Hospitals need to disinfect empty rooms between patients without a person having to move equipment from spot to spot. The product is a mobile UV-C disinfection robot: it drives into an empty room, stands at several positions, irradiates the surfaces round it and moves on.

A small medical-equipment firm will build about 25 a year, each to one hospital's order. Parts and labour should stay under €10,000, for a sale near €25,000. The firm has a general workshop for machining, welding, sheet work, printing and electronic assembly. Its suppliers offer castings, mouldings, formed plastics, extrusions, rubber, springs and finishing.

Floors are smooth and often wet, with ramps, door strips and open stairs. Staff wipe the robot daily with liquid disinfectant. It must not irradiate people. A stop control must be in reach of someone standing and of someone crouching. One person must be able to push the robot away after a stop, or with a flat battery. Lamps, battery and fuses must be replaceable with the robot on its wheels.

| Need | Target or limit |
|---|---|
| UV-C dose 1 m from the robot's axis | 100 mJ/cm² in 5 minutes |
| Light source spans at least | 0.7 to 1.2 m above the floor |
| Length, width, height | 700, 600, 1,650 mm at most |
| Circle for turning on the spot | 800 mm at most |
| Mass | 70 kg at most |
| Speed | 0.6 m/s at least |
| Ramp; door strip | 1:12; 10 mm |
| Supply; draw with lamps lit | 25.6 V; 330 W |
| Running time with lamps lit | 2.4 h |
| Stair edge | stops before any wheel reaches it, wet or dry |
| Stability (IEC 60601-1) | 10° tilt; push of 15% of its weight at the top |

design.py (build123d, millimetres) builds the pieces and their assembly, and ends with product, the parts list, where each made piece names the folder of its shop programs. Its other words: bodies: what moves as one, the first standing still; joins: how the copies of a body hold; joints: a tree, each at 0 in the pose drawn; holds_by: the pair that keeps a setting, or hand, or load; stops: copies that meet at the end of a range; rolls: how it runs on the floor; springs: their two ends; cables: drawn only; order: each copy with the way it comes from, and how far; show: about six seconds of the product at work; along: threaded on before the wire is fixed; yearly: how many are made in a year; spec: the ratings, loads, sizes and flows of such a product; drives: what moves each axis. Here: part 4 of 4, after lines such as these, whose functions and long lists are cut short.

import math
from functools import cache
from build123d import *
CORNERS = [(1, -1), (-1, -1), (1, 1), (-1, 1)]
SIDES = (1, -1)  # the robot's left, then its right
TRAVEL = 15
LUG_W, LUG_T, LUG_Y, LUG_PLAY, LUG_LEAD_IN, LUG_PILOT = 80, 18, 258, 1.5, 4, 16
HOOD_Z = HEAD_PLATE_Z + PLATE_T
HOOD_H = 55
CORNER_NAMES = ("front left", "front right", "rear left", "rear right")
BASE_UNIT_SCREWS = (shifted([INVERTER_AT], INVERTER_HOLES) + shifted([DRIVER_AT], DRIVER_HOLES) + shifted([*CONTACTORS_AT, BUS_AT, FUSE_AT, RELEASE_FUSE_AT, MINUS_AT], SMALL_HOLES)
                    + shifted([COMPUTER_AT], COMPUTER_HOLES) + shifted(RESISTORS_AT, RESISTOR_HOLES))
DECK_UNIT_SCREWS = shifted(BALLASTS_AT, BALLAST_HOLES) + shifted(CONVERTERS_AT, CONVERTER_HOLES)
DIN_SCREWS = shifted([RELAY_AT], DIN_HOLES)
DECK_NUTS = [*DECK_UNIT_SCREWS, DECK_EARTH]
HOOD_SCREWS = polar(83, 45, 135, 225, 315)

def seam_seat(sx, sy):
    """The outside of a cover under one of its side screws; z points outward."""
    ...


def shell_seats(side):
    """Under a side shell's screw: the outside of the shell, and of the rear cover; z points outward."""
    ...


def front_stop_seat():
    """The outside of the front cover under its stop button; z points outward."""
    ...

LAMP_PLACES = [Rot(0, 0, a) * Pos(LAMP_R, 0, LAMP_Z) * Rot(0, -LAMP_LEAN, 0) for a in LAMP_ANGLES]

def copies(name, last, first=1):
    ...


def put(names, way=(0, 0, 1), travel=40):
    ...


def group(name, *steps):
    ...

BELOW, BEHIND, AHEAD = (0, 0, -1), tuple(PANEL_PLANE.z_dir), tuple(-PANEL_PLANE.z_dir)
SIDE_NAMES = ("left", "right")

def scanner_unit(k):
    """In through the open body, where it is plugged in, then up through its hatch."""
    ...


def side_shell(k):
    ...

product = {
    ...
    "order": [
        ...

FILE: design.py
        put(["Inverter-1", "Motor driver-1", "Computer-1", *copies("Contactor", 2), *copies("Precharge resistor", 2), "Distribution block-1", "Fuse holder-1", "Minus bar base-1", "Minus bar-1",
             "Release fuse holder-1", *copies("Range radar", 2)], travel=160),
        put(copies("Base unit screw", len(BASE_UNIT_SCREWS + DIN_SCREWS)) + copies("Sensor screw", 4), travel=160), put("Earth tag-1"), put("Earth screw-1"),
        group("equipment deck", {"put": ["Equipment deck-1"]}, put(copies("Deck nut", len(DECK_NUTS)) + copies("Board standoff", 4), BELOW),
              put(copies("Deck grommet", 6)), put(copies("Upper post", 4)), put(copies("Post screw", 4), BELOW)),
        put("@equipment deck"), put(copies("Deck screw", 8), travel=120), put([*copies("Ballast", 3), *copies("Converter", 2), "Control board-1"], travel=120),
        put(copies("Deck unit screw", len(DECK_UNIT_SCREWS)) + copies("Board screw", 4), travel=120), put("Earth tag-2"), put("Earth screw-2"),
        *[group(f"{side} bracket", {"put": [f"Cover bracket-{k}"]}, put([f"Bracket insert-{k}", f"Bracket insert-{k + 2}"]),
                *[put(f"Bracket insert-{n + 4}", seam_seat(*CORNERS[n - 1]).z_dir) for n in (k, k + 2)]) for k, side in enumerate(SIDE_NAMES, 1)],
        group("scanner deck", {"put": ["Scanner deck-1"]}, put(copies("Hatch standoff", 8)), put(copies("Deck grommet", 10, 7)), put(copies("Upper post", 8, 5)),
              put(copies("Post screw", 8, 5), BELOW), put("@left bracket", BELOW), put("@right bracket", BELOW), put(copies("Bracket screw", 4))),
        put("@scanner deck"), put(copies("Deck screw", 12, 9), travel=120),
        group("rear panel", {"put": ["Rear panel-1"]}, put(copies("Panel foot nut", 2), travel=10), put(copies("Panel top nut", 2), BELOW, 10),
              put("Window gasket-1", BEHIND), put(["Stop button-1", "Reset button-1", "Main switch knob-1", "Brake release knob-1", "Charge socket-1", "Sounder-1"], BEHIND),
              put([*copies("Contact block", 3), "Main switch-1", *copies("Back shell", 2)], AHEAD, 60), put(copies("Fan", 2), AHEAD, 60), put(copies("Fan screw", 8), BEHIND)),
        put("@rear panel", (0, 1, 0), 100), put(copies("Panel foot screw", 2), BELOW, 110), put(copies("Panel top screw", 2), travel=120), *scanner_unit(1), *scanner_unit(2),
        group("top deck", {"put": ["Top deck-1"]}, put(copies("Band nut", 4) + copies("Foot nut", 6), BELOW), put(copies("Top grommet", 3)),
              put("Presence radar-5"), put(copies("Radar screw", 10, 9)), put(copies("Cliff sensor", 4), BELOW), put(copies("Sensor screw", 12, 5), BELOW)),
        group("band", {"put": ["Band-1"]}, put("Band seal-1", BELOW)),
        put("@top deck"), put(copies("Deck screw", 16, 13)), put("@band", travel=130), put(copies("Cover washer", 4)), put(copies("Cover screw", 4)),
        group("foot", {"put": ["Column foot-1"]}, put("Clock pin-1", (0, 1, 0)), put("Spigot ring-1"), put(copies("Foot grommet", 2)),
              put("Tie rod-1"), put("Tie washer-1", BELOW), put("Tie nut-1", BELOW)),
        put("@foot", travel=60), put("Earth tag-3"), put("Earth screw-3"), put(copies("Spacer", 6)),
        group("lamp plate", {"put": ["Lamp plate-1"]}, put(copies("Collar standoff", 6), BELOW), put(copies("Lamp socket", 6)), put(copies("Socket screw", 12))),
        put("@lamp plate", travel=900), put(copies("Foot screw", 6), travel=120), put("Core-1", travel=970),
        group("shoulder", {"put": ["Shoulder-1"]}, put("Collar-1", BELOW, 140)), put("@shoulder", travel=1000), put(copies("Sealing washer", 6)), put(copies("Collar screw", 6)),
        put("Core seal-1", travel=900), put(copies("Lamp boot", 6)),
        group("hub", {"put": ["Head hub-1"]}, put("Clock pin-2", (0, 1, 0)), put("Spigot ring-2", BELOW)),
        group("head frame", {"put": ["Head plate-1"]}, put("@hub", BELOW), put(copies("Lamp grommet", 6) + copies("Hub grommet", 2)), put(copies("Presence radar", 4)),
              put(copies("Hub screw", 2) + copies("Radar screw", 8)), put("Head tray-1", BELOW), put(copies("Head tray screw", 2), BELOW)),
        put("@head frame", travel=60), put("Tie washer-2"), put("Tie nut-2"),
        *[put([f"Lamp caps-{k}", f"Lamp tube-{k}", *copies("Lamp electrode", 2 * k, 2 * k - 1)], Plane(place).z_dir, 890) for k, place in enumerate(LAMP_PLACES, 1)],
        put(copies("Lamp keeper", 2)), put(copies("Keeper screw", 4)),
        group("hood", {"put": ["Hood-1"]}, put(copies("Hood insert", 4), BELOW), put(["Stereo camera-1", *copies("Camera lens", 2)], (0, -1, 0)), put(copies("Camera screw", 2), (0, 1, 0), 15),
              put("Small stop button-1", (0, 1, 0)), put("Small stop ring-1", (0, -1, 0), 25), put("Lid-1")),
        put("@hood", travel=60), *[{"put": [f"Hood screw-{k}"], "path": [[0, 0, -25], [x, y, 0]]} for k, (x, y) in enumerate(HOOD_SCREWS, 1)],
        put("Battery-1", (0, 1, 0), 560), group("strap", {"put": ["Battery strap-1"]}, put("Battery pad-1", (0, -1, 0))), put("@strap", (0, 1, 0), 90), put(copies("Strap screw", 2), (0, 1, 0), 90),
        group("front cover", {"put": ["Front cover-1"]}, put("Front lug-1", (0, 1, 0), 300), put("Seam tape-1", (0, 1, 0)),
              put("Small stop button-2", front_stop_seat().z_dir), put("Small stop ring-2", -front_stop_seat().z_dir, 25)),
        group("rear cover", {"put": ["Rear cover-1"]}, put(["Rear lug-1", "Window frame-1"], (0, -1, 0), 300), put("Seam tape-2", (0, -1, 0)),
              *[put(f"Well nut-{k}", shell_seats(s)[1].z_dir) for k, s in enumerate(SIDES, 1)]),
        *[{"put": [name], "path": [[0, 0, LUG_PLAY / 2], [0, end * 320, 0]]} for name, end in (("@front cover", -1), ("@rear cover", 1))],
        *[put(f"Cover {part}-{k}", seam_seat(*corner).z_dir) for k, corner in enumerate(CORNERS, 5) for part in ("washer", "screw")],
        *side_shell(1), *side_shell(2),
    ],
    "show": [
        {"move": {"roll": 700}, "seconds": 1.8},
        {"move": {f"{side} suspension": TRAVEL for side in SIDE_NAMES}, "seconds": 0.4},
        {"move": {f"{side} suspension": 0 for side in SIDE_NAMES}, "seconds": 0.4},
        {"move": {f"{name} swivel": 180 for name in CORNER_NAMES}, "seconds": 0.6},
        {"move": {"roll": 300}, "seconds": 1.5},
        {"light": True, "seconds": 1.5},
    ],
    "spec": {"size": [None, None, HOOD_Z + HOOD_H], "grams": 60000, "volts": 25.6, "watts": 330, "run_hours": 2.4},
}
